We supply tooling to builders of robot welding cells, who fit it to their own robots. They need a gripper frame that picks up a car body panel, holds it during welding and sets it down. Panels change every few years. A fitter must therefore be able to move the gripping points with hand tools and reuse the parts.

The first panel has seven gripping spots on 1.5 mm flanges. Six flanges stand upright and one lies level. One upright flange at the panel's side edge must be gripped end-on. Two 18 mm holes locate the panel. The spots and holes are spread over about 1.53 m by 1.2 m, and 300 mm in height. Two spots carry 1.5 kg each and the others up to 5 kg.

The panel must stay held if air or valve power fails. Each spot and each locating point must work separately and report both end positions. Weld spatter falls on everything.

| Item | Target or limit |
|---|---|
| Panel | 25 kg |
| Frame mass | 75 kg at most |
| Overall size, open or closed | 2.1 x 1.4 x 0.6 m at most |
| Robot flange | ISO 9409-1-160-6-M10: six M10 threads, 15 deep, on a 160 circle; recess 100 H7; hole 10 H7 on the same circle |
| Emergency stop | 3 g including weight, with 20 rad/s² |
| Supplies | air 6 bar, sometimes 5; 24 V DC; fieldbus |
| Any gripping or locating motion | 1.2 s at most |
| Grip position after refitting to the robot | within 1 mm |
| Volume | 150 a year |
| Cost | 12,000 euros a frame; 10,000 euros of tooling in all |

---

**What a stop does to the panel**

The farthest grip lies about 1 m from the robot's axis. There the stop gives 3 × 9.81 + 20 × 1.0 = 49 m/s². A 5 kg share then pulls with 245 N, and a 1.5 kg share with 74 N. I count on a friction of only 0.15 at each of two toothed faces. The heavy spots then need 245 / 0.3 = 820 N of grip, and the light ones 250 N.

At the robot I design for the limits: 75 + 25 = 100 kg, or 2.9 kN at 3 g.

**A ladder that can be moved about**

A welded frame would be cheap, but the next panel would scrap it. A drilled plate can be reset. At 1.74 x 0.75 m and 10 mm thick, though, it weighs 35 kg in aluminium, where the ladder I have in mind weighs 13. The whole frame would reach 80 kg.

So I take a ladder of one perforated profile: two rails of 1,616, two beams of 746 and two outriggers of 266. The profile is an octagon, 60 across flats with a 48 bore, in 6063-T6. The same section in steel would add about 25 kg, which also breaks the limit.

Every face has 12 H7 holes at 30 pitch. Neighbouring faces are offset by 15, so a cross-section loses four holes and not eight. That leaves a section modulus of about 10,500 mm³. The near end carries about 22 kg with its panel share, up to 0.82 m from the robot plate's screws. In a stop that gives 22 × 49 × 0.82 / 2 = 442 N m a rail, or 42 MPa. Up to three times that at the holes' edges is 126 MPa, under the alloy's yield of 170; fatigue is still to be worked out.

Steel sleeves through the holes locate each joint, and M8 screws inside them clamp it. Each sleeve is 0.6 shorter than its stack, so the screw always squeezes the profile. At 10 N m it gives 10 / (0.2 × 0.008) = 6 kN. Connectors in 7075 tie the members together.

Steps of 30 are too coarse for a panel. The second level is therefore round: 40 x 6 tube and 25 rod, held by friction in split clamps and slit adapters. Arms slide and turn freely until their screws are tightened. On the rods, set collars keep the height while a fitter works.

**Holding on without air**

A plain cylinder lets go when its hose fails, and a check valve only delays that. I use a toggle. The rod pushes a link 0.5 past dead centre, and the closed jaw then stays shut by itself. The valves are bistable 5/2 types, so they keep their position when their current is cut.

A 40 bore pushes with 754 N at 6 bar, and a 25 bore with 295 N. The jaws' spring against the sheet sets the grip, and shims adjust it. I estimate 900 N at the two near grippers, 1,000 N at the two far ones, 1,200 N at the level flange and 300 N at the light spots. All exceed the need above, but the near two only just. Their tips spring by 1.5 − 0.6 = 0.9 at most, so a sheet 0.1 thinner costs at least 100 N and leaves 800 at most: too little. The light two spring by 1.5 − 0.8 = 0.7, less about 0.25 of play at their pins. Such a sheet leaves them 300 × 0.35 / 0.45 = 233 N, also too little, so they need springier jaws.

At 900 N the tips act 48 from the pivot and the link acts at 14, so the link carries 900 × 48 / 14 = 3.1 kN. Its lined eye is 8 x 6 and bears 64 MPa, against the 65 I allow. That sets the link's thickness. But a sheet 0.1 thicker takes it to at least 71, so before release the near grippers need wider link eyes and springier fingers. Each pivot takes 3.1 + 0.9 = 4.0 kN on two full-complement needle bearings.

**Reaching each flange**

The near flanges get twin-jaw grippers on posts, and one of the light flanges gets a smaller one on a rod. Two jaws on one rod could swing together sideways, so sliding shoes on the rod's pin run in a track in the head.

The light side-edge flange needs an end-on gripper. Outside the panel its barrel would stand 190 beyond the grip, and the frame would be 1.41 m wide. I put it inboard on a cross tube, reaching outward.

The far flanges get single arms against fixed anvils. Their grip line lies at 45 degrees to the rod. A 45 degree block under the post turns that line level, square to the upright flange. One arm pushes its link's thrust to one side, so needle rollers carry it on a hardened plate. The level flange gets a hook that comes down onto fixed tips.

The locating pins are 17.93 across and draw back 20, from 16 above their rests to 4 below. Only an 8 rod passes the air seal, so the pin itself needs no more than a wiper.

**Bolting to the wrist**

Six M10 x 35 go through a 20 plate from the frame side and reach 35 − 2 − 20 = 13 into the flange. At 50 N m each gives 25 kN. I estimate the centre of mass at 200 from the flange's centre and an inertia of 45 kg m². The tilt is 2.9 × 0.2 + 45 × 0.02 = 1.5 kN m. The worst screw sees 2 × 1,500 / (6 × 0.08) + 2,900 / 6 = 6.7 kN, so the joint stays shut.

The 11 mm holes alone would let the farthest grip wander 0.5 / 80 × 980 = 6 mm. A ring of 99.97 and a 10 m6 dowel therefore locate the plate.

**Made 150 at a time**

The tooling limit allows one die, and the profile earns it with 5.3 m a frame, nearly 800 m a year. Apart from the turned sleeves, no piece we make passes 1,200 a year, so there are no castings or moulds. Heads, necks, barrels and clamps are milled from 6061-T6. Pistons and sleeves are turned, posts are sawn from tube, and steel guards are laser cut. Jaws and links are milled in 42CrMo4, and the small signal hood is printed. Bearings, seals, hinge pins, switches, valves and fittings are bought.

The barrels are hard-anodised, because they have sliding parts in them. Steel guards and metal covers keep spatter off the linkages.

**Hoses, assembly and service**

Nine valves stand on a plate across the rails. Each actuator gets two 4 mm hoses and one lead, run as a loom. The longer looms lie in push-in clips on the profiles. A 40 bore sweeps only 26 cm³ a stroke, so 4 mm hose is ample and exhaust throttles set the time.

I build the ladder on the adapter plate first, then posts, tubes and rods. Each gripper is finished on the bench, screwed to its adapter over centring sleeves, slid on and clamped. The pin units clamp straight onto their rods. Valves and looms follow. The fitter then measures against panel data, shims the jaws and sets each larger clamp's "closed" switch past dead centre. The wrist screws go in last. On the larger clamps the switch cassette comes off whole. A punch on the rod's pin opens a locked clamp without air. Its valve still stands at "closed", though, so returning air would shut the jaws on the fitter's hand. The air inlet therefore has a shut-off valve that vents the frame and takes a padlock. The fitter props any panel, shuts and locks this valve, and only then uses the punch.

**Check against the brief**

- Panel of 25 kg through a stop: grips exceed the need on paper, except the near two and the light two on thin sheet, until they are changed as above; to be tested, since grip depends on sheet thickness and shimming.
- Frame mass: met, 58 kg estimated from stock weights.
- Size: met, about 1.83 x 1.23 x 0.51 m.
- Robot flange: met. The screws reach 13 into 15 of thread.
- Emergency stop: to be tested. The wrist joint holds on paper, with 6.7 kN against 25 kN of preload, but the arms keep their place only by friction in their clamps, whose slip loads must first be worked out.
- Held without air or valve power: the toggles lock by geometry; to be tested on every clamp.
- Supplies: 24 V DC and fieldbus met, by the bought terminal; working at 5 bar to be tested. Unlocking needs an estimated 510 of 589 N on the 40 bore and 190 of 220 N on the 25. This thin margin stays open: if the link eyes rub at more than the 0.12 I count on, the bores must grow.
- Motion in 1.2 s: throttled to 1 s for clamps and 0.5 s for pins; to be tested.
- Refitting within 1 mm: to be tested. With the loosest fits the farthest grip can stand about 0.5 mm off either way, so two fittings can differ by the whole 1 mm. The ring must therefore go from 100 g6 to h6, which brings that to 0.9.
- Separate working and both end positions: met, with nine valves and two signals an actuator. On the larger clamps "closed" means that the toggle is locked; the two small ones sense only their piston, and still need a switch that proves the lock and takes over their "closed" input. All 18 inputs are in use.
- Sensing the sheet: missed. No switch senses that sheet is present, so a heavy grip can close on nothing, and a stop could then throw the panel off the others. Before release, each of the five heavy spots must get a switch that sees the sheet. Still to be worked out are a place near each grip's tips that is safe from spatter, the way of each lead, and a larger bus node, as five more switches make 23 inputs. The model has neither these switches nor that node.
- Resetting with hand tools: met. Arms held by friction can shift in a crash and must then be measured again.
- Spatter: to be tested. The hoses, leads, plastic signal hoods and valve terminal lie bare, and need heat-resistant sleeves and steel covers that aren't in the model yet.
- Cost and tooling: not costed, so neither limit is shown. The die and parts must be priced before release. One die, stock sizes, shared parts and bought components serve both.

design.py (build123d, millimetres) builds the pieces and their assembly, and ends with product, the parts list, where each made piece names the folder of its shop programs. Its other words: bodies: what moves as one, the first standing still; joins: how the copies of a body hold; joints: a tree, each at 0 in the pose drawn; stops: copies that meet at the end of a range; loops: pins that close a linkage; cables: drawn only; order: each copy with the way it comes from, and how far; show: about six seconds of the product at work; stands: false if it is held, hung or bolted down; mounted: what a wall, door or bench holds; part_of: the larger machine; carries: the load of its use; yearly: how many are made in a year; spec: the ratings, loads, sizes and flows of such a product; drives: what moves each axis; tools: tool points with their payload. Part 1 of 4:

FILE: design.py
"""Modular gripper frame for car body panels: an octagon ladder, round arms, seven toggle clamps, two pin units and a valve terminal."""

import math
from collections import defaultdict
from types import SimpleNamespace

from build123d import *


X, Y, Z = Vector(1, 0, 0), Vector(0, 1, 0), Vector(0, 0, 1)
ON_BASE = (Align.CENTER, Align.CENTER, Align.MIN)

# Metric screws: pitch, clearance hole, counterbore; head diameter and key of ISO 4762
PITCH = {3: 0.5, 4: 0.7, 5: 0.8, 6: 1, 8: 1.25, 10: 1.5}
CLEAR = {3: 3.4, 4: 4.5, 5: 5.5, 6: 6.6, 8: 9, 10: 11}
SINK = {3: 6, 4: 7.5, 5: 9, 6: 11, 8: 14}
HEAD = {3: 5.5, 4: 7, 5: 8.5, 6: 10, 8: 13, 10: 16}
KEY = {3: 2.5, 4: 3, 5: 4, 6: 5, 8: 6, 10: 8}
LEAD = 0.5  # lead-in chamfer
PRESS, TIGHT = 0.02, 0.03  # a reamed hole under its m6 dowel or bush, and under an h6 pin
DOWEL_D, DOWEL_L, DOWEL_HOLE = 4, 12, 7  # pressed into one piece, sliding in the other
RUN, PIN_PLAY = 0.04, 0.03  # play of a running fit, and of a lined eye on its pin

# Level 1: the octagon profile and its joints
FLATS, PROFILE_BORE = 60, 48
RECESS_W, RECESS = 19, 0.6
HOLE, STEP, FIRST_HOLE = 12, 30, 13  # 12 H7
RAIL_L, BEAM_L, OUTRIGGER_L = (2 * FIRST_HOLE + STEP * n for n in (53, 24, 8))
FACE = FLATS / 2
BUTT = 2 * STEP - FIRST_HOLE - STEP / 2  # from a profile's axis to the end that butts on it
RAIL_Y, FAR_X = 195, 1680
OUTRIGGERS = {1: 870, -1: 1260}  # side: x
SEAT = FACE - RECESS  # a washer's seat, from the profile's axis
SLEEVE_D, SLEEVE_BORE, SLEEVE_L, LONG_SLEEVE_L = 11.96, 8.4, 63.9, 67.6
# Sleeves only locate. Each ends short by twice the extrusion's tolerance, so that its screw always clamps the profile itself: 10 N m, 6 kN
SLEEVE_GAP = 0.6
SHORT_SLEEVE_L = FACE + SEAT - SLEEVE_GAP
SLEEVE_SEAT = round(SLEEVE_L - SHORT_SLEEVE_L, 1)
TEE_SEAT, ANGLE_SEAT = LONG_SLEEVE_L + SLEEVE_GAP - FLATS - SLEEVE_SEAT, (LONG_SLEEVE_L + SLEEVE_GAP - FLATS) / 2
WASHER_D, WASHER_T = 16.6, 2
FRAME_THREAD = 21
TEE_W, TEE_SPAN, TEE_STEM, TEE_T, TAPPED_TEE_T = 36, 90, 105, 10, 14
TEE_HOLES = [(0, -STEP), (0, STEP), (2 * STEP, 0), (3 * STEP, 0)]
CENTRING_D, CENTRING_L = 6, 6
ANGLE_H, ANGLE_FOOT, ANGLE_LEG = 24, 20, 10
ANGLE_RAIL_HOLES, ANGLE_LEG_HOLES = (2 * STEP, 4 * STEP), (4 * STEP, 5 * STEP)

# Robot face to ISO 9409-1-160-6-M10: six screws pass through the plate into the wrist flange; a ring centres it in the flange's 100 H7 recess, and a dowel clocks it in the 10 H7 hole
PLATE_X, PLATE_L, PLATE_W, PLATE_T = 870, 460, 430, 20
PLATE_HOLES = [(x, y) for x in (-7 * STEP, 7 * STEP) for y in (-RAIL_Y, RAIL_Y)]
ROBOT_CIRCLE, ROBOT_BORE, ROBOT_THREAD, ROBOT_DOWEL = 160, 80, 10, 10
ROBOT_HOLES = [(X * ROBOT_CIRCLE / 2).rotate(Axis.Z, angle) for angle in range(30, 360, 60)]
ROBOT_WASHER_BORE, ROBOT_WASHER_D = 10.7, 21
ROBOT_SCREW_L = 35  # class 8.8 or better, tightened to 50 N m
ROBOT_RECESS_D, ROBOT_RECESS = 100, 8
ROBOT_RING_BORE, ROBOT_RING_PLAY, ROBOT_RING_PROUD = 90, 0.03, 6  # 100 g6
ROBOT_DOWEL_L, ROBOT_DOWEL_PROUD = 24, 8
AXIS_Z = FACE + ROBOT_SCREW_L - WASHER_T  # the tips of the flange screws lie lowest

# Level 2: tubes, rods and their clamps
TUBE_D, TUBE_BORE, ROD_D = 40, 28, 25
FOOT_L, FOOT_W, FOOT_H = 66, 50, 27
SPIGOT_D, SPIGOT_L, SPIGOT_GRIP = 29, 28, 0.06
POST_Y, POST_L, SHORT_POST_L, STUB_X = 330, 269, 118, 135
COLLAR_H, COLLAR_WALL, COLLAR_PLAY = 8, 5, 0.3
PLUG_H, ROD_PLUG_D, ROD_PLUG_L = 4, 10, 10
TUBE_Z, CLAMP_L, CLAMP_W, SINGLE_CLAMP_W, SPLIT = 70, 78, 62, 24, 0.5
CAP_W, CAP_Y, CAP_LUG, CAP_R = 18, 22, 14.5, 27  # its screws take 12 N m
ROD_REACH, ROD_CLAMP_L, ROD_CLAMP_W = 35, 64, 22
ROD_CAP_W, ROD_CAP_X, ROD_CAP_LUG, ROD_CAP_R = 16, 24, 10.5, 18
CROSS_OFFSET, CROSS_Y = 45, -490
NEAR_TUBE = SimpleNamespace(x=510, y=-262, length=820)
FAR_TUBE = SimpleNamespace(x=1140, y=-550, length=800)
TALL_ROD = SimpleNamespace(x=945, z=-30, length=384)  # both rods end under the face of their pin unit's rest
SHORT_ROD = SimpleNamespace(z=45, length=167)
SILVER_POST = SimpleNamespace(y=450, z=-12, length=350)
HOOK_POST = SimpleNamespace(y=-450, z=-12, length=166)
TILT, TILT_Z, TILT_BLOCK_W, TILT_WEB, TILT_YS = 45, 86, 84, 20, (285, -315)
SLIT, SLIT_PLAY = 2, 0.2  # drawn tube and bar are up to 0.15 over size
MOUNT_Y, MOUNT_ROW, MOUNT_THREAD = 7, 6.5, 14  # the M6 pattern on every neck
PILOT_D, PILOT_L, PILOT_SEAT = 10, 4, 2.1  # centring sleeves round two of those screws
POST_ADAPTER = SimpleNamespace(bore=TUBE_D, t=27, face=24, back=35, nose=42, end=64, corner=11, screw=8, screw_y=29, seat=26, length=40, sink=6, columns=(25, 39, 53))
TILT_ADAPTER = SimpleNamespace(bore=TUBE_D, t=32, face=38, back=30, nose=40, end=30, corner=4, screw=8, screw_y=29, seat=22, length=40, wall=8)
ROD_ADAPTER = SimpleNamespace(bore=ROD_D, t=20, face=18, back=18, nose=30, end=70, corner=3, screw=6, screw_y=20, seat=14, length=25, sink=8, columns=(33, 47, 61))
POST_GRIPPER_Z, SILVER_GRIPPER_Z, TUBE_GRIPPER_Y, TILT_GRIPPER, PIN_ZS = 306, 308, 513, 125, (349, 205)

# Shut, the grip tips stand "gap" apart. A flange 1.5 thick takes up the pins' play and springs the jaws, which gives about
# 900 N at G1 and G2, 300 N at G3 and G4, 1000 N at G5 and G6, and 1200 N at G7. Shims, stocked in steps of 0.1, set it for other sheet.
# Every link eye is PTFE-lined and bears 65 MPa at most. At a friction of 0.12, with the seals' drag, unlocking takes
# 510 N at G1 and G2, 440 N at G5 and G6 and 380 N at G7, of the 589 N that 5 bar pulls; and 190 N of 220 N at G3 and G4.
# Toggle clamps: z runs along the rod from the top of the neck
OVER_CENTRE, FLOOR, LIP, PORT = 0.5, 5, 2, 5
GLAND, GLAND_L = 3.2, 2.6  # room for a static ring of cord 2
GLAND_LEAD = SimpleNamespace(angle=20, length=1.1, edge_r=0.2)  # to ISO 3601-2: the taper that squeezes that ring, which goes in greased on its spigot
BIG = SimpleNamespace(
    name="40", bore=40, stroke=21, side=54, corner=4, barrel_h=68, neck_side=54, neck_h=32, spigot=5, boss_d=22, stop_z=-45, ports=(-41, -88), well_d=30, well_z=-92,
    tie=5, tie_at=20.5, tie_l=100, tie_sink=10, dowels=[(-8, -18), (8, -18)],
    piston_h=18, ring=35.5, cord=2.5, groove_d=35.8, groove_w=3.3, band_w=4, rod=10, thread=8, eye_thread=6, stud=10, seal=(18, 5), bush=15,
    head_side=54, head_h=68, slot=20, slot_r=5, pivot=(11, 54), drop=14, link=20, link_t=6, side_t=4, pin=8, hub_r=7.5, eye_r=7, fork=(8, 10.5, 16.5),
    guide_l=50, shoe=(12, 14, 4), overrun=4.5, shaft=8, shaft_l=40, series="HN", bearing=(12, 8), needles=19, washer=14,
    face_screw=4, face_holes=[(-14, 7), (14, 7), (-13, 41), (-8, 64), (8, 64)], plate_w=46, cover_y=19, guard_w=40, sill=28, gap=0.6, newtons=750)
SMALL = SimpleNamespace(
    name="25", bore=25, stroke=18, side=42, corner=3, barrel_h=54, neck_side=48, neck_h=24, spigot=4, boss_d=16, stop_z=-34, ports=(-31, -70.5), well_d=18, well_z=-73.5,
    tie=4, tie_at=14, tie_l=80, tie_sink=6, dowels=[(0, -16), (0, 16)],
    piston_h=14, ring=21.5, cord=2, groove_d=21.7, groove_w=2.7, band_w=2.5, rod=8, thread=6, eye_thread=5, stud=8, seal=(14, 4), bush=12,
    head_side=44, head_h=80, slot=18, slot_r=4, pivot=(9, 58), drop=13, link=17, link_t=5, side_t=3, pin=5, hub_r=6, eye_r=5, fork=(6, 8.5, 14),
    guide_l=40, shoe=(9, 10, 3), overrun=2.5, shaft=6, shaft_l=36, series="HK", bearing=(10, 9), needles=12, washer=12,
    face_screw=4, face_holes=[(-7, 20), (7, 20), (0, 64)], plate_w=38, cover_y=14, guard_w=38, sill=37, gap=0.8, newtons=290)
for size in (BIG, SMALL):
    size.tail = (math.sqrt(size.link**2 - OVER_CENTRE**2), size.pivot[1] - size.drop)  # the lever's link pin, closed
    size.pin_z = size.tail[1] + OVER_CENTRE  # the rod's pin, closed
    size.open_z = size.pin_z - size.stroke
    size.piston_thread = size.stud + 1.5
    size.lever_t = size.slot - 2.1
    size.bottom = -size.neck_h - size.barrel_h
    size.ties = [(x * size.tie_at, y * size.tie_at) for x in (-1, 1) for y in (-1, 1)]
SINGLE = SimpleNamespace(**{**vars(BIG), "link_t": 10, "side_t": 0, "gap": 0.5})  # one arm: one wide link, and rollers that take its thrust
HEAVY = SimpleNamespace(**{**vars(SINGLE), "shaft": 10, "shaft_l": 45, "bearing": (14, 10), "needles": 23, "washer": 16, "gap": 0.3})  # a single arm bears 120 N m, 9.9 kN on its shaft
# HN cups are full of needles: at the grips above, each pivot has a static safety of 3 or more. A shouldered mandrel presses each cup in, to CUP_GAP from the slot
NEEDLE, CUP_WALL, CUP_GAP = 1.5, 0.5, 0.5
LINING, EYE_LEAD, SHOE_PLAY = 1, 0.3, 0.06  # wall of a link's bush; lead-in of a pin's hole; play of a shoe in its track
PISTON_PLAY, BAND_T, BAND_TOP, BUMPER_T = 0.4, 1.5, 1.5, 1
ROD_LEAD = (0.75, 2.5)  # the taper that opens the rod seal's lip
RIB_W, RIB_H = 16, 2
ROUND_BARREL_D, ROUND_BASE_H = 48, 18
T_SLOT = SimpleNamespace(floor=16, mouth=5.2, w=6.5, h=3.5, length=38)  # the usual T-slot for cylinder switches; its floor counts from the axis
SWITCH_L, SWITCH_H, SWITCH_SCREW = 26, 5, 3
MAGNET_D, MAGNET_H, MAGNET_SINK = 15, 3, 1
BIG.spanner, SMALL.spanner = (4, 12), (2.5, 10)  # two holes for a pin spanner under the piston: diameter, and distance from the axis
SPANNER_DEPTH = 3
COVER_T, COVER_SINK, GUARD_T, GUARD_SCREWS, SIDE_PLATE_T = 3, 6.9, 1.5, [(-15, 21), (15, 21)], 4
PLATE_DIMPLES = [(x, y) for x in (-7, 7) for y in (34, 42)]
SHIELD, SHIELD_HOLES = (8, 56, 98, 55), [(14, 34), (14, 46), (14, 58), (46, 46), (46, 58)]  # from, to, height, and the height of the wing over the shoe's track
TONGUE_X, TONGUE_W, TONGUE_TOP, FINGER_PIN, FINGER_PIN_Z = 45, 16, 88, 8, 80
FINGER_W, JACK_X, JACK_L, JACK_SEAT = 31, 50.5, 10, 94.5
SHOULDER = SimpleNamespace(length=30, relief=2, thread=6, stud=11, neck=4.58, neck_l=2.6, head=13, head_h=5.5, key=4, socket=3.3)  # a finger's fitted screw, to ISO 7379
BAR_T, BAR_H, LEDGE, BAR_SINK, NOSE_T = 10, 20, 5, 5.5, 11
LONG_BAR = SimpleNamespace(name="Long bar", length=70, tips=26, screws=(-9, 9))
SHORT_BAR = SimpleNamespace(name="Short bar", length=42, tips=14)
TIP_H, TIP_HEX = 9.6, 12
SHIM_L, SHIM_W, SHIM_T = 42, 12.4, 1
for size in (BIG, SMALL, HEAVY):
    size.reach = size.gap / 2 + TIP_H + BAR_T + SHIM_T  # from the middle of the panel to a bar's seat
GRIP_X, GRIP_Z, SMALL_GRIP_Z = 14, 102, 112
ROLLER_D, ROLLER_W, ROLLER_COLLAR_L, ROLLER_NEEDLES = 16, 10, 7, 14
WEAR_T, WEAR_W, STOP_W, WEAR_Z, WEAR_L, WEAR_SCREW_Z, WEAR_SEAT = 6, 38, BIG.slot - 0.2, 16, 28, 21, 12.5
CASE_W, BLADE_T, CASE_SPLIT, CASE_NOSE, CASE_CHAMFER = 64, 13, 7, 52, 2
CASE_OUTLINE = [(-27, 0, 0), (CASE_NOSE, 0, 10), (CASE_NOSE, 50, 8), (22, 84, 8), (-27, 70, 4)]
CASE_SCREWS, CASE_DOWELS, ANVIL_SCREWS, ANVIL_DOWEL_Z = [(-20, 30), (-14, 65), (42, 42)], [(-20, 8), (42, 27)], (47, 58), 37
RELEASE = Vector(-2, -15, 75)  # without air, a punch through this plugged hole drives the roller back; on the other clamps the side plate bares shoe or collar
ANVIL_LEG, ANVIL_FOOT_Z = 12, 30
ARM_GRIP, ARM_WAY = Vector(-40, 0, 102), Vector(-1, 0, -1).normalized()
# The hook's toggle stands HOOK_LIFT above its neck, and its heights count from there. The pivot lies 8 under the panel, so the tips come down nearly square
HOOK_Z, HOOK_LIFT, HOOK_GRIP_Z, HOOK_TIPS = 150, 40, 62, [(-38, -13), (-38, 13)]
HOOK_W, HOOK_ARCH, HOOK_TOP, HOOK_PIN_Z, HOOK_SCREW_Z = 44, 78, 92, 67, 84
HOOK_ANVIL_T, HOOK_ANVIL_FOOT, HOOK_ANVIL_SCREWS, HOOK_ANVIL_DOWELS = 20, 27, (33, 45), [(-13, 32), (13, 32)]

# Sensor cassette: x across, y along the rod, z out of the face
CARRIER_T, CARRIER_TOP, CARRIER_SLIDE, SWITCH_D, SWITCH_LENGTH, SWITCH_RELIEF = 14, 71, 1.5, 5, 18, 3
# The switches see the shoe or collar on the rod's pin. "Closed" comes on past dead centre only: the cassette is slid on its slots to set that
OPEN_TRIP, CLOSED_TRIP = 1.5, 0.3  # before the end of the stroke
SENSOR_YS = (BIG.open_z - BIG.eye_r + OPEN_TRIP, BIG.pin_z + BIG.eye_r - CLOSED_TRIP)
HOOD = SimpleNamespace(x=6.5, y=28, w=28, l=54, h=17, wall=2, screws=[(12, 6.5), (12, 49.5)], sink=3, plug_y=11.5, plug_z=8, plug_d=10, boss=4, boss_w=18)
GASKET_T, GASKET_SHUT, LIMITER_D = 1, 0.8, 5.4
BOARD_W, BOARD_L, BOARD_T, BOARD_Z = 23, 28, 1.6, 9
BOARD_HOLES, LAMPS, LIGHT_PIPE_D, LIGHT_PIPE_L = [(-8, 10.5), (8, -10.5)], [(8.5, 10), (8.5, 6), (8.5, 2)], 2.5, 5
SOCKETS = {"plug": (-5.5, -4.5), "open": (6, -3.5), "closed": (0.5, 4)}  # keyed, on the board's underside; each opens toward the nearer end
PLUG_L, PLUG_PITCH, PLUG_NUT, SWITCH_LEAD_D = 20, 0.75, 12, 1.5

# Pin unit
# The pin screws onto a rod of 8, which pulls it out of the panel with 220 N at 5 bar. Only the rod passes the air seal
PIN_D, PIN_STROKE, PIN_FOOT, PIN_TOP, PIN_RUN = 18, 20, -2, 28, 0.07  # pressing the rest in takes 0.025 of that play
PIN_SPANNER, PIN_ROD_FLATS = (2.5, 4.5), (6, 4)  # two holes in the pin's top; flats on the rod, across and long
FLANGE_D, FLANGE_T, FLANGE_SPIGOT, EYE_X, EYE_D, EYE_H, EYE_SCREW_X, EYE_LUG = 66, 7, 2, 52, 36, 20, 70, 76
REST_D, REST_H, REST_SHANK, REST_SHANK_L, REST_GRIP = 32, 12, 22, 8, 0.05
WIPER_D, WIPER_Z, WIPER_H = 22, 1.5, 3
CONE_D, CONE_END_D, CONE_L, CONE_CIRCLE, PIN_BOTTOM = 58, 42, 56, 43, -78
PIN_GLAND = SimpleNamespace(d=32, waist=29, room_d=20, step=-23, seal_z=-24, lip_d=12.5, boss_d=18, stop_z=-33)
PIN_PORTS, BREATHER = ((-30, 23.5), (-71.5, 20)), (-15, 26)  # height, and the spot face's distance from the axis

# Valve terminal on its plate
VALVE_PLATE_X, VALVE_PLATE_L, VALVE_PLATE_W, VALVE_PLATE_T = 1455, 186, 436, 3
VALVE_PLATE_HOLES = [(x, y) for x in (-2.5 * STEP, 2.5 * STEP) for y in (-RAIL_Y, RAIL_Y)]
TERMINAL_X, TERMINAL_L, MANIFOLD_H = 1400, 115, 60
MANIFOLD_SCREWS, NODE_SCREWS = [(x, y) for x in (20, 95) for y in (-70, 120)], [(x, y) for x in (20, 95) for y in (-150, -105)]
TERMINAL_SCREWS = MANIFOLD_SCREWS + NODE_SCREWS
SUPPLY_SCREWS, NODE_COVER_SCREWS = [(12, -78), (93, -78)], [(x, y) for x in (6, 109) for y in (-184, -147)]
VALVE_X, VALVE_SCREWS, SILENCER_XS, SILENCER_Y, SILENCER_Z = 4, (23, 77), (20, 85), 134, 42
G_QUARTER, G_PITCH = 13.16, 1.337  # G1/4
VALVE_PITCH, VALVE_YS, VALVE_PORTS = 14.5, [81 - 14.5 * k for k in range(9)], (22, 42)
INPUTS = [(-100 - 12 * (k // 2), 29 - 17 * (k % 2)) for k in range(9)]
FITTING_L, ELBOW_H, ELBOW_REACH, LINE_D, BEND_R = 16, 12, 18.5, 4, 13
CLIP_BORE, CLIP_WALL, CLIP_W, CLIP_FOOT, CLIP_REACH = 23, 1.2, 6, 6.5, 17  # a push-in clip for up to four looms


def at(point, z_dir=Z, x_dir=None):
    return Plane(origin=point, z_dir=z_dir, x_dir=x_dir).location


def holes(points, way, d, depth, lead=0):
    """Round holes from these points along way."""
    with Locations(*[at(p, way) for p in points]):
        Cylinder(d / 2, depth, align=ON_BASE, mode=Mode.SUBTRACT)
        if lead:
            Cone(d / 2 + lead, d / 2, lead, align=ON_BASE, mode=Mode.SUBTRACT)


def tapped(points, way, d, depth):
    """Blind threads, drilled two pitches deeper."""
    holes(points, way, d, depth)
    holes(points, way, round(d - PITCH[d] + 0.01, 1), depth + 2 * PITCH[d])


def screw_holes(points, way, d, depth, sink):
    holes(points, way, CLEAR[d], depth)
    holes(points, way, SINK[d], sink)


def sleeve_seats(points, depth):
    """The standard fixing on an underside: a 12 H7 seat for the sleeve, and M8 beyond it."""
    holes(points, Z, HOLE, SLEEVE_SEAT, LEAD)
    tapped(points, Z, 8, depth)


def pilot_seats(points, way):
    holes(points, way, PILOT_D, PILOT_SEAT, EYE_LEAD)


def outline(corners, plane=Plane.XY):
    """A polygon of corners (u, v) or (u, v, radius)."""
    with BuildSketch(plane) as sketch:
        Polygon(*[c[:2] for c in corners], align=None)
        for u, v, r in (c for c in corners if len(c) > 2 and c[2]):
            fillet(sketch.vertices().sort_by_distance((u, v, 0))[0], r)
    return sketch.sketch


def belt(circles):
    """The outline in XZ drawn anticlockwise round circles (x, z, radius); a negative radius is a hollow, none a corner."""
    circles, runs = [(*c, 0)[:3] for c in circles], []
    for (x0, z0, r0), (x1, z1, r1) in zip(circles, circles[1:] + circles[:1]):
        angle = math.atan2(z1 - z0, x1 - x0) - math.acos((r0 - r1) / math.hypot(x1 - x0, z1 - z0))
        normal = Vector(math.cos(angle), math.sin(angle))
        runs.append((Vector(x0, z0) + normal * r0, Vector(x1, z1) + normal * r1, r1))
    with BuildSketch(Plane.XZ) as sketch:
        with BuildLine():
            for (start, end, radius), (following, _, _) in zip(runs, runs[1:] + runs[:1]):
                Line(start, end)
                if radius:
                    TangentArc(end, following, tangent=end - start)
        make_face()
    return sketch.sketch


def block(side, corner, z, height):
    """A square body with round corners, from z upward."""
    with BuildSketch(Plane.XY.offset(z)) as sketch:
        RectangleRounded(side, side, corner)
    extrude(sketch.sketch, amount=height)


def across(sketch, width):
    extrude(sketch, amount=width / 2, both=True)


def cut_box(centre, *sizes):
    with Locations(centre):
        Box(*sizes, mode=Mode.SUBTRACT)


def turned(corners):
    """A body of revolution about z from its half section (radius, z)."""
    revolve(outline(corners, Plane.XZ), axis=Axis.Z)


def ring(bore, outside, length, lead=0):
    with BuildPart() as part:
        Cylinder(outside / 2, length, align=ON_BASE)
        Cylinder(bore / 2, length, align=ON_BASE, mode=Mode.SUBTRACT)
        if lead:
            chamfer(part.edges().filter_by(GeomType.CIRCLE), lead)
    return part.part


def round_bar(d, length, lead):
    with BuildPart() as part:
        Cylinder(d / 2, length, align=ON_BASE)
        chamfer(part.edges().filter_by(GeomType.CIRCLE), lead)
    return part.part


def stud(d, shoulder, length, way):
    """Half section of a threaded end with its relief, from the shoulder to the axis."""
    root, relief, end = d / 2 - 0.7 * PITCH[d], shoulder + way * 2, shoulder + way * length
    return [(root, shoulder), (root, relief), (d / 2, relief), (d / 2, end - way * 0.8), (d / 2 - 0.8, end), (0, end)]


# ---------------------------------------------------------------- Level 1: the ladder

def profile_section():
    with BuildSketch(Plane.YZ) as section:
        RegularPolygon(FACE, 8, major_radius=False, rotation=22.5)
        with PolarLocations(FACE, 8):
            Rectangle(2 * RECESS, RECESS_W, mode=Mode.SUBTRACT)
        with Locations(Rot(0, 0, 22.5)):
            Circle(PROFILE_BORE / 2, mode=Mode.SUBTRACT)
    return section.sketch


def profile_stations(length, face):
    """Where the holes of face 0 to 7 lie; those of the four square faces break through both ends."""
    first = FIRST_HOLE - (0 if face % 2 else STEP / 2)
    return [first + STEP * k for k in range(int((length + HOLE / 2 - first) // STEP) + 1)]


def profile(length):
    with BuildPart() as part:
        extrude(profile_section(), amount=length)
        with Locations(*[Rot(45 * face, 0, 0) * Pos(x, 0, FACE - 4) for face in range(8) for x in profile_stations(length, face)]):
            Cylinder(HOLE / 2, 8, mode=Mode.SUBTRACT)
    return part.part


def make_rail():
    return profile(RAIL_L)


def make_beam():
    return profile(BEAM_L)


def make_outrigger():
    return profile(OUTRIGGER_L)


def tee(thickness, hole, seat):
    w, s = TEE_W / 2, TEE_SPAN / 2
    with BuildPart() as part:
        extrude(outline([(-w, -s, 3), (w, -s, 3), (w, -w, 9), (TEE_STEM, -w, 3), (TEE_STEM, w, 3), (w, w, 9), (w, s, 3), (-w, s, 3)]), amount=thickness)
        holes(TEE_HOLES, Z, hole, thickness)
        holes(TEE_HOLES, Z, HOLE, seat, LEAD)
        holes([(0, 0)], Z, CENTRING_D, thickness, LEAD)
    return part.part


def make_tee_connector():
    return tee(TEE_T, CLEAR[8], TEE_SEAT)


def make_tapped_connector():
    return tee(TAPPED_TEE_T, 8, SLEEVE_SEAT)


def make_centring_pin():
    r, stem = SLEEVE_D / 2, CENTRING_D / 2 + 0.015
    with BuildPart() as part:
        turned([(0, -CENTRING_L), (r - LEAD, -CENTRING_L), (r, LEAD - CENTRING_L), (r, 0), (stem, 0), (stem, CENTRING_L - LEAD), (stem - LEAD, CENTRING_L), (0, CENTRING_L)])
    return part.part


def make_angle_connector():
    """The origin lies where the axes of rail and outrigger meet."""
    x1, y1 = ANGLE_RAIL_HOLES[1] + 14, ANGLE_LEG_HOLES[1] + 14
    with BuildPart() as part:
        across(outline([(FACE, FACE), (x1, FACE), (x1, FACE + ANGLE_FOOT, 8), (FACE + ANGLE_LEG + 40, FACE + ANGLE_FOOT, 12), (FACE + ANGLE_LEG, FACE + ANGLE_FOOT + 40, 12), (FACE + ANGLE_LEG, y1, 4), (FACE, y1)]), ANGLE_H)
        holes([(x, FACE) for x in ANGLE_RAIL_HOLES], Y, HOLE, SLEEVE_SEAT, LEAD)
        tapped([(ANGLE_RAIL_HOLES[0], FACE)], Y, 8, FRAME_THREAD)
        holes([(ANGLE_RAIL_HOLES[1], FACE)], Y, 8, ANGLE_FOOT)
        holes([(FACE, y) for y in ANGLE_LEG_HOLES], X, HOLE, ANGLE_SEAT, LEAD)
        holes([(FACE, y) for y in ANGLE_LEG_HOLES], X, CLEAR[8], ANGLE_LEG)
    return part.part


def sleeve(length):
    with BuildPart() as part:
        add(round_bar(SLEEVE_D, length, 0.3))
        holes([(0, 0)], Z, SLEEVE_BORE, length)
    return part.part


def make_sleeve():
    return sleeve(SLEEVE_L)


def make_short_sleeve():
    return sleeve(SHORT_SLEEVE_L)


def make_long_sleeve():
    return sleeve(LONG_SLEEVE_L)


def make_adapter_plate():
    with BuildPart() as part:
        with BuildSketch():
            RectangleRounded(PLATE_L, PLATE_W, 8)
        extrude(amount=-PLATE_T)
        holes([(0, 0)], -Z, ROBOT_BORE, PLATE_T, 1)
        holes([(0, 0, -PLATE_T)], Z, ROBOT_RECESS_D, ROBOT_RECESS, LEAD)
        holes(ROBOT_HOLES, -Z, CLEAR[ROBOT_THREAD], PLATE_T)
        holes([(ROBOT_CIRCLE / 2, 0, -PLATE_T)], Z, ROBOT_DOWEL - PRESS, PLATE_T, LEAD)
        holes(PLATE_HOLES, -Z, HOLE, SLEEVE_SEAT, LEAD)
        holes(PLATE_HOLES, -Z, 8, PLATE_T)
        holes([(OUTRIGGERS[1] - PLATE_X + x, RAIL_Y) for x in (-STEP, STEP)], -Z, 20, PLATE_T)  # room for the outrigger's screws
    return part.part


def make_centring_ring():
    return ring(ROBOT_RING_BORE, ROBOT_RECESS_D - ROBOT_RING_PLAY, ROBOT_RECESS + ROBOT_RING_PROUD, LEAD)


def make_valve_plate():
    with BuildPart() as part:
        with BuildSketch():
            RectangleRounded(VALVE_PLATE_L, VALVE_PLATE_W, 5)
        extrude(amount=VALVE_PLATE_T)
        holes(VALVE_PLATE_HOLES, Z, CLEAR[8], VALVE_PLATE_T)
        holes([(x + TERMINAL_X - VALVE_PLATE_X, y) for x, y in TERMINAL_SCREWS], Z, CLEAR[6], VALVE_PLATE_T)
    return part.part


# ---------------------------------------------------------------- Level 2: posts, tubes and clamps

def make_post_foot():
    with BuildPart() as part:
        with BuildSketch():
            SlotOverall(FOOT_L, FOOT_W)
        extrude(amount=FOOT_H)
        chamfer(part.faces().sort_by(Axis.Z)[-1].edges(), 2)
        with Locations((0, 0, FOOT_H)):
            Cylinder((SPIGOT_D + SPIGOT_GRIP) / 2, SPIGOT_L, align=ON_BASE)
        chamfer(part.faces().sort_by(Axis.Z)[-1].edges(), 1)
        sleeve_seats([(-STEP / 2, 0), (STEP / 2, 0)], FRAME_THREAD)
    return part.part


def post(length):
    with BuildPart() as part:
        add(ring(TUBE_BORE, TUBE_D, length))
        chamfer(part.edges().filter_by(GeomType.CIRCLE).group_by(SortBy.RADIUS)[-1], LEAD)
        holes([(0, 0)], Z, SPIGOT_D, SPIGOT_L + 2, LEAD)
    return part.part


def make_post():
    return post(POST_L)


def make_short_post():
    return post(SHORT_POST_L)


def make_near_tube():
    return ring(TUBE_BORE, TUBE_D, NEAR_TUBE.length)


def make_far_tube():
    return ring(TUBE_BORE, TUBE_D, FAR_TUBE.length)


def make_tall_rod():
    with BuildPart() as part:
        add(round_bar(ROD_D, TALL_ROD.length, 1))
        holes([(0, 0, TALL_ROD.length)], -Z, ROD_PLUG_D, ROD_PLUG_L + 2)
    return part.part


def make_short_rod():
    return round_bar(ROD_D, SHORT_ROD.length, 1)


def make_silver_post():
    return round_bar(ROD_D, SILVER_POST.length, 1)


def make_hook_post():
    return round_bar(ROD_D, HOOK_POST.length, 1)


def collar(bore):
    with BuildPart() as part:
        add(ring(bore + COLLAR_PLAY, bore + 2 * COLLAR_WALL, COLLAR_H, LEAD))
        holes([(bore / 2 + COLLAR_WALL, 0, COLLAR_H / 2)], -X, 4, COLLAR_WALL + 1)
    return part.part


def make_collar_40():
    return collar(TUBE_D)


def make_collar_25():
    return collar(ROD_D)


def half_bore(centre, way, d):
    with Locations(at(centre, way)):
        Cylinder(d / 2, 200, mode=Mode.SUBTRACT)


def make_double_clamp():
    top, w, gap = TUBE_Z - FACE - SPLIT, CLAMP_W / 2, CAP_Y - CAP_W / 2
    with BuildPart() as part:
        across(outline([(-gap, 0), (gap, 0), (w, 16), (w, top), (-w, top), (-w, 16)], Plane.YZ), CLAMP_L)
        cut_box((0, 0, top), CLAMP_L, 2 * gap, 2 * 17.5)
        half_bore((0, 0, TUBE_Z - FACE), Y, TUBE_D)
        holes([(-STEP, 0), (STEP, 0)], Z, HOLE, SLEEVE_SEAT, LEAD)
        holes([(-STEP, 0), (STEP, 0)], Z, 8, top)
        tapped([(x, y, top) for x in (-STEP, STEP) for y in (-CAP_Y, CAP_Y)], -Z, 8, 17.5)
        for side in (-1, 1):
            holes([(side * CLAMP_L / 2, 0, 13)], -X * side, 10, 2)
    return part.part


def make_single_clamp():
    top = TUBE_Z - FACE - SPLIT
    with BuildPart() as part:
        with BuildSketch():
            RectangleRounded(CLAMP_L, SINGLE_CLAMP_W, 6)
        extrude(amount=top)
        half_bore((0, 0, TUBE_Z - FACE), Y, TUBE_D)
        holes([(-STEP, 0), (STEP, 0)], Z, HOLE, SLEEVE_SEAT, LEAD)
        holes([(-STEP, 0), (STEP, 0)], Z, 8, top)
    return part.part


def cap(bore, width, screw_x, screw, lug, radius):
    with BuildPart() as part:
        with BuildSketch(Plane.XY.offset(SPLIT)):
            RectangleRounded(2 * screw_x + width, width, width / 2 - 2)
        extrude(amount=lug - SPLIT)
        with BuildSketch(Plane.XZ):
            Circle(radius)
            with Locations((0, lug)):
                Rectangle(2 * (screw_x - SINK[screw] / 2 - 0.5), radius, align=(Align.CENTER, Align.MIN), mode=Mode.INTERSECT)
        extrude(amount=width / 2, both=True)
        half_bore((0, 0, 0), Y, bore)
        holes([(-screw_x, 0), (screw_x, 0)], Z, CLEAR[screw], lug)
    return part.part


def make_cap_40():
    return cap(TUBE_D, CAP_W, STEP, 8, CAP_LUG, CAP_R)


def make_cap_25():
    return cap(ROD_D, ROD_CAP_W, ROD_CAP_X, 6, ROD_CAP_LUG, ROD_CAP_R)


def make_rod_clamp():
    top, end = ROD_REACH - SPLIT, ROD_CLAMP_L / 2
    with BuildPart() as part:
        across(outline([(-end + 8, 0), (end - 8, 0), (end, 12), (end, top), (-end, top), (-end, 12)], Plane.XZ), ROD_CLAMP_W)
        half_bore((0, 0, ROD_REACH), Y, ROD_D)
        sleeve_seats([(-STEP / 2, 0), (STEP / 2, 0)], FRAME_THREAD)
        tapped([(-ROD_CAP_X, 0, top), (ROD_CAP_X, 0, top)], -Z, 6, 16)
    return part.part


def make_cross_clamp():
    """The tube lies along y through the origin, the rod along x below it."""
    with BuildPart() as part:
        with BuildSketch(Plane.XY.offset(-SPLIT)):
            RectangleRounded(CLAMP_L, CLAMP_W, CAP_W / 2)
        extrude(amount=2 * SPLIT - CROSS_OFFSET)
        half_bore((0, 0, 0), Y, TUBE_D)
        half_bore((0, 0, -CROSS_OFFSET), X, ROD_D)
        tapped([(x, y, -SPLIT) for x in (-STEP, STEP) for y in (-CAP_Y, CAP_Y)], -Z, 8, 17.5)
        tapped([(0, y, SPLIT - CROSS_OFFSET) for y in (-ROD_CAP_X, ROD_CAP_X)], Z, 6, 16)
    return part.part


TILT_WAY = Z.rotate(Axis.Y, -TILT)
TILT_FACE = at((0, 0, TILT_Z - FACE), TILT_WAY, Y)


def make_tilt_block():
    """Stands along the far beam and offers a foot its face at 45 degrees"""
    middle, along = TILT_FACE.position, Y.cross(TILT_WAY)
    face = [middle + along * u - TILT_WAY * v for u, v in ((-14, TILT_WEB), (FOOT_W / 2, TILT_WEB), (FOOT_W / 2, 0), (-FOOT_W / 2, 0))]
    with BuildPart() as part:
        across(outline([(face[3].X, 0), (-face[3].X, 0), (-face[3].X, face[0].Z + face[0].X + face[3].X), *[(p.X, p.Z, r) for p, r in zip(face, (6, 0, 0, 0))]], Plane.XZ), TILT_BLOCK_W)
        sleeve_seats([(0, -STEP), (0, STEP)], FRAME_THREAD)
        holes([middle + Y * y for y in (-STEP / 2, STEP / 2)], -TILT_WAY, CLEAR[8], TILT_WEB)
    return part.part


def adapter(a):
    """A slit block about its tube; the gripper's neck goes on its -x face."""
    with BuildPart() as part:
        across(outline([(-a.face, a.corner - a.nose), (a.corner - a.face, -a.nose), (a.back, -a.nose, 2), (a.back, a.end, 2), (-a.face, a.end, 2)]), a.t)
        for side in (-1, 1):
            holes([(0, 0, side * a.t / 2)], -Z * side, a.bore + SLIT_PLAY, a.t, LEAD)
        cut_box((0, -a.nose / 2, 0), SLIT, a.nose, a.t)
        screw_holes([(a.back, -a.screw_y)], -X, a.screw, a.back, a.back - a.seat)
        if a.length - a.seat + 7 < a.face:
            tapped([(0, -a.screw_y)], -X, a.screw, a.length - a.seat + 2)
        else:
            holes([(0, -a.screw_y)], -X, a.screw, a.face)
    return part.part


def make_post_adapter():
    a = POST_ADAPTER
    with BuildPart() as part:
        add(adapter(a))
        screw_holes([(a.back, y, z) for y in a.columns for z in (-MOUNT_ROW, MOUNT_ROW)], -X, 6, a.back + a.face, a.sink)
        pilot_seats([(-a.face, y, MOUNT_ROW) for y in a.columns], X)
    return part.part


def make_tilt_adapter():
    a = TILT_ADAPTER
    with BuildPart() as part:
        add(adapter(a))
        screw_holes([(a.back, y, z) for y in (-MOUNT_Y, MOUNT_Y) for z in (-MOUNT_ROW, MOUNT_ROW)], -X, 6, a.back + a.face, a.back + a.face - a.wall)  # the screws go in across the bore
        pilot_seats([(-a.face, y, MOUNT_ROW) for y in (-MOUNT_Y, MOUNT_Y)], X)
    return part.part


def make_rod_adapter():
    a = ROD_ADAPTER
    with BuildPart() as part:
        add(adapter(a))
        screw_holes([(a.back, y) for y in a.columns], -X, 6, a.back + a.face, a.sink)
        pilot_seats([(-a.face, y) for y in a.columns], X)
    return part.part


# ---------------------------------------------------------------- Cylinders

def cylinder_room(s, top, floor, well):
    """Gland with its rounded lead-in, bore and the well under the piston."""
    r, lead = (s.bore + GLAND) / 2, GLAND_LEAD
    mouth = r + lead.length * math.tan(math.radians(lead.angle))
    gland = [(0, top - GLAND_L), (r, top - GLAND_L), (r, top - lead.length, lead.edge_r), (mouth, top, lead.edge_r), (mouth + LEAD, top), (0, top + LEAD)]
    revolve(outline(gland, Plane.XZ), axis=Axis.Z, mode=Mode.SUBTRACT)
    holes([(0, 0, top - GLAND_L)], -Z, s.bore, top - GLAND_L - floor, LEAD)
    holes([(0, 0, top)], -Z, s.well_d, top - well)


def barrel_floor(s):
    return s.stop_z - s.piston_h - s.stroke - BUMPER_T


def barrel_holes(s):
    cylinder_room(s, -s.neck_h, barrel_floor(s), s.well_z)
    screw_holes([(x, y, s.bottom) for x, y in s.ties], Z, s.tie, s.barrel_h, s.tie_sink)
    holes([(s.side / 2, 0, z) for z in s.ports], -X, PORT, s.side / 2)


def switch_slot(bottom):
    """For the magnetic switch: on the +y side, open at the lower end."""
    t = T_SLOT
    for width, depth in ((t.mouth, t.floor), (t.w, t.h)):
        with BuildSketch(Plane.XZ.offset(-t.floor)) as sketch:
            with Locations((0, bottom)):
                SlotCenterToCenter(2 * t.length, width, rotation=90)
        extrude(sketch.sketch, amount=-depth, mode=Mode.SUBTRACT)


def make_barrel_40():
    s = BIG
    with BuildPart() as part:
        block(s.side, s.corner, s.bottom, s.barrel_h)
        with BuildSketch(Plane.YZ.offset(-s.side / 2)):
            with Locations((0, sum(s.ports) / 2)):
                RectangleRounded(RIB_W, s.ports[0] - s.ports[1] + 14, 5)
        extrude(amount=-RIB_H)
        barrel_holes(s)
        holes([(-s.side / 2 - RIB_H, 0, z) for z in s.ports], X, PORT, s.side / 2)  # second pair of ports, plugged
    return part.part


def make_round_barrel():
    s = BIG
    with BuildPart() as part:
        block(s.side, s.corner, s.bottom, ROUND_BASE_H)
        with BuildSketch(Plane.XY.offset(s.bottom)):
            Circle(ROUND_BARREL_D / 2)
            flank, flat = ROUND_BARREL_D / 2 * math.sqrt(0.5), s.side / 2  # a flat for the ports, on tangents at 45 degrees
            Polygon((flank, -flank), (flat, flat - 2 * flank), (flat, 2 * flank - flat), (flank, flank), align=None)
        extrude(amount=s.barrel_h)
        barrel_holes(s)
    return part.part


def make_barrel_25():
    s = SMALL
    with BuildPart() as part:
        block(s.side, s.corner, s.bottom, s.barrel_h)
        barrel_holes(s)
        holes([(0, 0, s.bottom)], Z, 28, 2)
        switch_slot(s.bottom)
    return part.part


def mount_rows(s):
    return [-s.neck_h / 2 + z for z in ((-MOUNT_ROW, MOUNT_ROW) if s is BIG else (0,))]


def neck(s):
    seal_d, seal_h = s.seal
    with BuildPart() as part:
        block(s.neck_side, s.corner, -s.neck_h, s.neck_h)
        r, end = (s.bore - 0.06) / 2, -s.neck_h - s.spigot
        turned([(0, -s.neck_h), (r, -s.neck_h), (r, end + LEAD), (r - LEAD, end), (s.boss_d / 2, end), (s.boss_d / 2, s.stop_z), (0, s.stop_z)])
        holes([(0, 0)], -Z, s.rod + 0.5, -s.stop_z)
        holes([(0, 0)], -Z, s.rod + 2, seal_h + 1 + s.bush)
        holes([(0, 0)], -Z, seal_d, seal_h + 0.5, LEAD)
        holes(s.ties, -Z, CLEAR[s.tie], s.neck_h)
        tapped([(s.neck_side / 2, y, z) for y in (-MOUNT_Y, MOUNT_Y) for z in mount_rows(s)], -X, 6, MOUNT_THREAD)
        pilot_seats([(s.neck_side / 2, y, mount_rows(s)[-1]) for y in (-MOUNT_Y, MOUNT_Y)], -X)
        holes(s.dowels if s is BIG else [*s.dowels, *(p[::-1] for p in s.dowels)], -Z, DOWEL_D - PRESS, DOWEL_HOLE)  # the small head goes on in steps of 90 degrees
        if s is BIG:
            holes([(0, -s.neck_side / 2, -9)], Y, 6.5, 8)  # measuring hole
    return part.part


def make_neck_40():
    return neck(BIG)


def make_neck_25():
    return neck(SMALL)


def piston(s):
    """The origin is the middle of its top face. One groove takes the guide band, the other the ring."""
    r = (s.bore - PISTON_PLAY) / 2
    grooves = [(s.groove_d / 2, -(s.piston_h + s.groove_w) / 2, s.groove_w), (s.bore / 2 - BAND_T, -BAND_TOP - s.band_w, s.band_w)]
    skirt = [corner for root, z, w in grooves for corner in ((r, z), (root, z), (root, z + w), (r, z + w))]
    with BuildPart() as part:
        turned([(0, -s.piston_h), (r - LEAD, -s.piston_h), (r, LEAD - s.piston_h), *skirt, (r, -LEAD), (r - LEAD, 0), (0, 0)])
        tapped([(0, 0)], -Z, s.thread, s.piston_thread)
        holes([(side * s.spanner[1], 0, -s.piston_h) for side in (-1, 1)], Z, s.spanner[0], SPANNER_DEPTH)
        if s is SMALL:
            holes([(0, 0, -s.piston_h)], Z, MAGNET_D + 0.5, MAGNET_SINK)
    return part.part


def make_piston_40():
    return piston(BIG)


def make_piston_25():
    return piston(SMALL)


def rod_length(s):
    return s.pin_z - s.fork[2] - s.stop_z


def rod_stud(s):
    return s.fork[2] - s.fork[0] - 0.5


def piston_rod(s, lift=0):
    r, top = (s.rod - RUN) / 2, rod_length(s) + lift
    with BuildPart() as part:
        turned([*stud(s.thread, 0, s.stud, -1)[::-1], (r, 0), (r, top - ROD_LEAD[1]), (r - ROD_LEAD[0], top), *stud(s.eye_thread, top, rod_stud(s), 1)])
    return part.part


def make_rod_40():
    return piston_rod(BIG)


def make_rod_25():
    return piston_rod(SMALL)


def make_hook_rod():
    return piston_rod(BIG, HOOK_LIFT)


# ---------------------------------------------------------------- Toggles

def rod_end(s):
    """The origin lies on its pin."""
    floor, shoulder, end = s.fork
    with BuildPart() as part:
        across(belt([(-s.eye_r, -shoulder), (s.eye_r, -shoulder), (0, 0, s.eye_r)]), s.lever_t)
        with Locations((0, 0, -end)):
            Cylinder(s.eye_r - 0.5, end - shoulder, align=ON_BASE)
        cut_box((0, 0, 0), 4 * s.eye_r, s.link_t + 2 * s.side_t + 0.3, 2 * floor)
        holes([(0, -s.lever_t / 2)], Y, s.pin - TIGHT, s.lever_t, EYE_LEAD)
        holes([(0, 0, -end)], Z, s.eye_thread, end - floor)
    return part.part


def make_rod_end_40():
    return rod_end(BIG)


def make_rod_end_25():
    return rod_end(SMALL)


def make_wide_rod_end():
    return rod_end(SINGLE)


def link(s, thickness):
    with BuildPart() as part:
        with BuildSketch():
            with Locations((s.link / 2, 0)):
                SlotCenterToCenter(s.link, 2 * s.eye_r)
        extrude(amount=thickness)
        holes([(0, 0, thickness), (s.link, 0, thickness)], -Z, s.pin + 2 * LINING - PRESS, thickness, EYE_LEAD)
    return part.part


def make_link_40():
    return link(BIG, BIG.link_t)


def make_link_25():
    return link(SMALL, SMALL.link_t)


def make_side_link_40():
    return link(BIG, BIG.side_t)


def make_side_link_25():
    return link(SMALL, SMALL.side_t)


def make_wide_link():
    return link(SINGLE, SINGLE.link_t)


def guide_shoe(s):
    """Pressed onto each end of the rod's pin; it slides, greased, in the head's track. y runs along the rod."""
    with BuildPart() as part:
        with BuildSketch():
            RectangleRounded(*s.shoe)
        extrude(amount=(s.head_side - s.slot) / 2)
        holes([(0, 0)], Z, s.pin - TIGHT, s.head_side, EYE_LEAD)
    return part.part


def make_guide_shoe_40():
    return guide_shoe(BIG)


def make_guide_shoe_25():
    return guide_shoe(SMALL)

def make_roller():
    return ring(SINGLE.pin + 2 * NEEDLE, ROLLER_D, ROLLER_W, EYE_LEAD)


def make_roller_collar():
    return ring(SINGLE.pin - TIGHT, 2 * SINGLE.eye_r, ROLLER_COLLAR_L, EYE_LEAD)


def hard_plate(width):
    """Its hard face is x = 0 and looks toward +x."""
    with BuildPart() as part:
        with Locations((0, 0, WEAR_Z)):
            Box(WEAR_T, width, WEAR_L, align=(Align.MAX, Align.CENTER, Align.MIN))
        holes([(0, 0, WEAR_SCREW_Z)], -X, 4, WEAR_T)
    return part.part


def make_wear_plate():
    return hard_plate(WEAR_W)


def make_stop_plate():
    return hard_plate(STOP_W)


def crank(s):
    return [(*s.pivot, s.hub_r), (*s.tail, s.eye_r)]


def crank_holes(s, forked=True):
    """Shaft and link pin; a fork for the middle link, or a tongue between two side links."""
    for (x, z), d in ((s.pivot, s.shaft), (s.tail, s.pin)):
        holes([(x, -s.lever_t / 2, z)], Y, d - TIGHT, s.lever_t, EYE_LEAD)
    for y, width in [(0, s.link_t + 0.2)] if forked else [(side * (s.link_t - 0.1 + s.slot) / 2, s.slot) for side in (-1, 1)]:
        cut_box((0, y, 0), 200, width, 2 * (s.pin_z + s.eye_r + 0.3))


def lever(s, top, cross_holes, forked=True):
    inner, outer = TONGUE_X - TONGUE_W / 2, TONGUE_X + TONGUE_W / 2
    with BuildPart() as part:
        across(belt([*crank(s), (outer - 8, 64, 8), (outer, top), (inner, top), (inner - 8, 73, -8)]), s.lever_t)
        crank_holes(s, forked)
        for z, d in cross_holes:
            holes([(TONGUE_X, -s.lever_t / 2, z)], Y, d, s.lever_t, EYE_LEAD)
    return part.part


def make_lever():
    return lever(BIG, TONGUE_TOP, [(FINGER_PIN_Z, FINGER_PIN)])


def make_tongue_lever():
    return lever(BIG, TONGUE_TOP, [(FINGER_PIN_Z, FINGER_PIN)], forked=False)


def make_hook_lever():
    return lever(SINGLE, HOOK_TOP - 2, [(HOOK_PIN_Z, FINGER_PIN - TIGHT), (HOOK_SCREW_Z, CLEAR[6])])


def nose(middle, way, up):
    """Corners of a bar's seat, from its top down and round its ledge."""
    foot = Vector(middle) - up * BAR_H / 2
    return [(p.X, p.Z) for p in (foot + up * BAR_H, foot, foot + way * LEDGE, foot + way * LEDGE - up * 4)]


def bar_screw_hole(seat, way):
    """For the screw that draws a short bar onto its seat from behind."""
    screw_holes([seat - way * 3 * NOSE_T], way, 5, 3 * NOSE_T, 2 * NOSE_T)


def clevis(back, top):
    """The fork that a finger or the hook straddles its lever with."""
    cut_box((back + 30, 0, 0), 60, BIG.lever_t + 0.1, 2 * top)


def finger_holes(nose_x):
    """A finger hangs on a fitted screw. Its jack screw bears on the tongue's outer edge and rocks it onto the inner one, so no slack is left."""
    clevis(TONGUE_X - 30, TONGUE_TOP)
    holes([(TONGUE_X, -FINGER_W / 2, FINGER_PIN_Z)], Y, FINGER_PIN, FINGER_W)
    holes([(JACK_X, 0, TONGUE_TOP)], Z, 5, JACK_L)
    holes([(JACK_X, 0, JACK_SEAT)], Z, 6.5, 2 * JACK_L)
    tapped([(nose_x, y, GRIP_Z) for y in LONG_BAR.screws], X, 5, 8)


SHORT_NOSE_X, LONG_NOSE_X = BIG.reach + GRIP_X, BIG.reach - GRIP_X
HOOK_UNDER, HOOK_ANVIL_TOP = HOOK_GRIP_Z + SINGLE.gap / 2 + TIP_H, HOOK_GRIP_Z - SINGLE.gap / 2 - TIP_H - SHIM_T


def make_short_finger():
    x = SHORT_NOSE_X
    with BuildPart() as part:
        across(outline([*nose((x, 0, GRIP_Z), -X, Z)[:3], (x - LEDGE, 73, 3), (63, 70, 2), (63, 93, 3), (x + 12, 102, 9), (x + 12, GRIP_Z + BAR_H / 2, 3)], Plane.XZ), FINGER_W)
        finger_holes(x)
    return part.part


def make_long_finger():
    x = LONG_NOSE_X
    with BuildPart() as part:
        across(outline([*nose((x, 0, GRIP_Z), -X, Z), (14, TONGUE_TOP, 2), (23, 100, 7), (36, TONGUE_TOP, 9), (36, 72, 2), (56, 72, 2), (56, 94, 3), (27, GRIP_Z + BAR_H / 2, 6)], Plane.XZ), FINGER_W)
        finger_holes(x)
    return part.part


def make_hook():
    """It hangs on a pressed pin, and the grip holds the floor of its fork against the lever's inner flank."""
    under, tip = HOOK_UNDER, HOOK_TIPS[0][0] - 10
    with BuildPart() as part:
        across(outline([(tip, under), (-29, under, 3), (-17, HOOK_ARCH, 9), (35, HOOK_ARCH, 9), (35, 58, 2), (56, 58, 2), (56, HOOK_TOP, 4), (-4, HOOK_TOP, 9), (-26, under + 11, 9), (tip, under + 11)], Plane.XZ), HOOK_W)
        clevis(TONGUE_X - TONGUE_W / 2, HOOK_TOP + 1)
        clevis(TONGUE_X - 30, HOOK_ARCH - 4)
        holes([(TONGUE_X, -HOOK_W / 2, HOOK_PIN_Z)], Y, FINGER_PIN - TIGHT, HOOK_W, EYE_LEAD)
        holes([(TONGUE_X, 0, HOOK_SCREW_Z)], Y, 6, HOOK_W)
        holes([(TONGUE_X, 0, HOOK_SCREW_Z)], -Y, CLEAR[6], HOOK_W)
        holes([(x, y, under) for x, y in HOOK_TIPS], Z, 6, 11)
    return part.part


def make_hook_anvil():
    """A bracket on the head's -x face, which carries the fixed tips."""
    face, top = -SINGLE.head_side / 2, HOOK_ANVIL_TOP
    with BuildPart() as part:
        for width, height in ((SINGLE.head_side, 11), (HOOK_W, top - HOOK_ANVIL_FOOT)):
            with BuildSketch(Plane.XY.offset(HOOK_ANVIL_FOOT)):
                with Locations((face - HOOK_ANVIL_T / 2, 0)):
                    RectangleRounded(HOOK_ANVIL_T, width, 3)
            extrude(amount=height)
        tapped([(x, y, top) for x, y in HOOK_TIPS], -Z, 6, 10)
        holes([(face, 0, z) for z in HOOK_ANVIL_SCREWS], -X, CLEAR[5], HOOK_ANVIL_T)
        holes([(face, y, z) for y, z in HOOK_ANVIL_DOWELS], -X, DOWEL_D + PRESS, DOWEL_HOLE)
    return part.part


def small_jaw(forked):
    seat = Vector(SMALL.reach, 0, SMALL_GRIP_Z)
    with BuildPart() as part:
        across(belt([*crank(SMALL), (39, 92, 10), (29, SMALL_GRIP_Z + BAR_H / 2 - 6, 6), *nose(seat, -X, Z), (29, 91, -6.5), (12, 71, -7)]), SMALL.lever_t)
        crank_holes(SMALL, forked)
        bar_screw_hole(seat, -X)
    return part.part


def make_small_jaw():
    return small_jaw(True)


def make_tongue_jaw():
    return small_jaw(False)


ARM_UP = Y.cross(ARM_WAY)
ARM_SEAT, ANVIL_SEAT = ARM_GRIP - ARM_WAY * HEAVY.reach, ARM_GRIP + ARM_WAY * HEAVY.reach


def make_arm():
    with BuildPart() as part:
        across(belt([*crank(BIG), (12, 97, 8), (-20, 126, 5), *nose(ARM_SEAT, ARM_WAY, ARM_UP), (-4, 92, -8)]), BLADE_T)
        across(belt(crank(BIG)), BIG.lever_t)
        crank_holes(HEAVY)
        bar_screw_hole(ARM_SEAT, ARM_WAY)
    return part.part


def make_anvil():
    """Carries the fixed bar; only the hardened tips touch the panel."""
    face, back = -BIG.head_side / 2, ANVIL_SEAT + ARM_UP * BAR_H / 2 + ARM_WAY * 14
    with BuildPart() as part:
        across(outline([*nose(ANVIL_SEAT, -ARM_WAY, ARM_UP), (face, 68), (face, ANVIL_FOOT_Z), (face - ANVIL_LEG, ANVIL_FOOT_Z, 2), (face - ANVIL_LEG, 68, 4.5), (-54, 68, 4), (back.X, back.Z, 3)], Plane.XZ), BLADE_T)
        bar_screw_hole(ANVIL_SEAT, -ARM_WAY)
        holes([(face, 0, z) for z in ANVIL_SCREWS], -X, CLEAR[5], ANVIL_LEG)
        holes([(face, 0, ANVIL_DOWEL_Z)], -X, DOWEL_D + PRESS, ANVIL_LEG)
    return part.part


def bar(b):
    """Its back is x = 0; the tips point along +x."""
    with BuildPart() as part:
        with BuildSketch(Plane.YZ):
            RectangleRounded(b.length, BAR_H, 3)
        extrude(amount=BAR_T)
        holes([(0, y) for y in (-b.tips, b.tips)], X, 6, BAR_T)
        if b is LONG_BAR:
            screw_holes([(BAR_T, y) for y in b.screws], -X, 5, BAR_T, BAR_SINK)
        else:
            holes([(0, 0)], X, 5, BAR_T)
    return part.part


def make_long_bar():
    return bar(LONG_BAR)


def make_short_bar():
    return bar(SHORT_BAR)


def make_bright_bar():
    """The same, nickel-plated to go with the small jaws."""
    return bar(SHORT_BAR)


def shim(width, height, screws):
    """Slides in from above when the bar's screws are slack."""
    with BuildPart() as part:
        with BuildSketch():
            Rectangle(width, height)
            with Locations(*[(x, -height / 2) for x in screws]):
                SlotCenterToCenter(height, CLEAR[5], rotation=90, mode=Mode.SUBTRACT)
        extrude(amount=SHIM_T)
    return part.part


def make_shim():
    return shim(SHIM_L, SHIM_W, LONG_BAR.screws)


def make_short_shim():
    return shim(SHIM_W, BAR_H - 2, [0])


# ---------------------------------------------------------------- Heads and their covers

def head_base(s, dowels, base=0):
    holes([(0, 0, base)], Z, s.rod + 0.5, FLOOR - base)
    tapped([(x, y, base) for x, y in s.ties], Z, s.tie, s.tie_l + s.tie_sink + s.bottom + 1.5)
    holes([(x, y, base) for x, y in dowels], Z, DOWEL_D + PRESS, DOWEL_HOLE)


def face_threads(s, side, spots):
    """At points (across, along the rod) as seen on the head's -y face (side -1) or +y face (side 1)."""
    tapped([(-side * x, side * s.head_side / 2, z) for x, z in spots], -Y * side, s.face_screw, 7.5)


def track(s, width, overrun, y=0):
    """The outline of a slot along the way of the rod's pin."""
    with BuildSketch(Plane.XZ.offset(-y)) as sketch:
        with Locations((0, s.open_z + s.stroke / 2)):
            SlotCenterToCenter(s.stroke + 2 * overrun, width, rotation=90)
    return sketch.sketch


def head(s, back, pivots, base=0):
    """A forked block; the slot runs from +x back to x = back."""
    with BuildPart() as part:
        block(s.head_side, s.corner, base, s.head_h - base)
        w = s.slot / 2
        extrude(outline([(-w, FLOOR, s.slot_r), (w, FLOOR, s.slot_r), (w, s.head_h), (-w, s.head_h)], Plane.YZ.offset(back)), amount=s.head_side, dir=X, mode=Mode.SUBTRACT)
        head_base(s, s.dowels, base)
        if s.open_z - s.fork[2] < FLOOR:
            holes([(0, 0, 2 * FLOOR)], -Z, 2 * s.eye_r + 1, 2 * FLOOR - LIP)
        for side in (-1, 1):
            holes([(x * s.pivot[0], side * s.head_side / 2, s.pivot[1]) for x in pivots], -Y * side, s.bearing[0] - PRESS, s.head_side / 2, LEAD)
        for side in pivots:
            tapped([(side * s.head_side / 2, y, z) for y, z in GUARD_SCREWS], -X * side, 3, 6)
        tapped([(0, y, s.head_h) for y in (-s.cover_y, s.cover_y)], -Z, 3, 6.5)
    return part.part


def twin_head(s):
    """A track through both cheeks guides the rod's pin, so that the jaws can't swing together."""
    with BuildPart() as part:
        add(head(s, -s.head_side / 2, (-1, 1)))
        extrude(track(s, s.shoe[0] + SHOE_PLAY, s.overrun), amount=s.head_side, both=True, mode=Mode.SUBTRACT)
        for side in (-1, 1):
            face_threads(s, side, s.face_holes)
    return part.part


def make_twin_head_40():
    return twin_head(BIG)


def make_twin_head_25():
    return twin_head(SMALL)


SUPPORT_X, STOP_X = -ROLLER_D / 2, BIG.link + BIG.eye_r + 0.3  # the stop stands clear at dead centre, and takes the crank only if the arm is struck shut
CARRIER_SCREWS = BIG.face_holes[2:]  # all beside the hood, so that the cassette comes off whole
HOOK_PLATE_SCREWS = BIG.face_holes[:2] + BIG.face_holes[3:]


def roller_room(half_width):
    """For the rollers and the wear plate that they run on."""
    s, left, r = SINGLE, SUPPORT_X - WEAR_T, ROLLER_D / 2 + 0.5
    extrude(outline([(left, s.open_z - r, 4), (r, s.open_z - r, r), (r, s.pin_z + r, r), (left, s.pin_z + r, 4)], Plane.XZ), amount=half_width, both=True, mode=Mode.SUBTRACT)


def cassette_seat(s):
    """On the +y face: its threads, and free room before the switches."""
    face_threads(s, 1, CARRIER_SCREWS)
    extrude(track(s, s.shoe[0], s.overrun, s.head_side / 2), amount=SWITCH_RELIEF, mode=Mode.SUBTRACT)
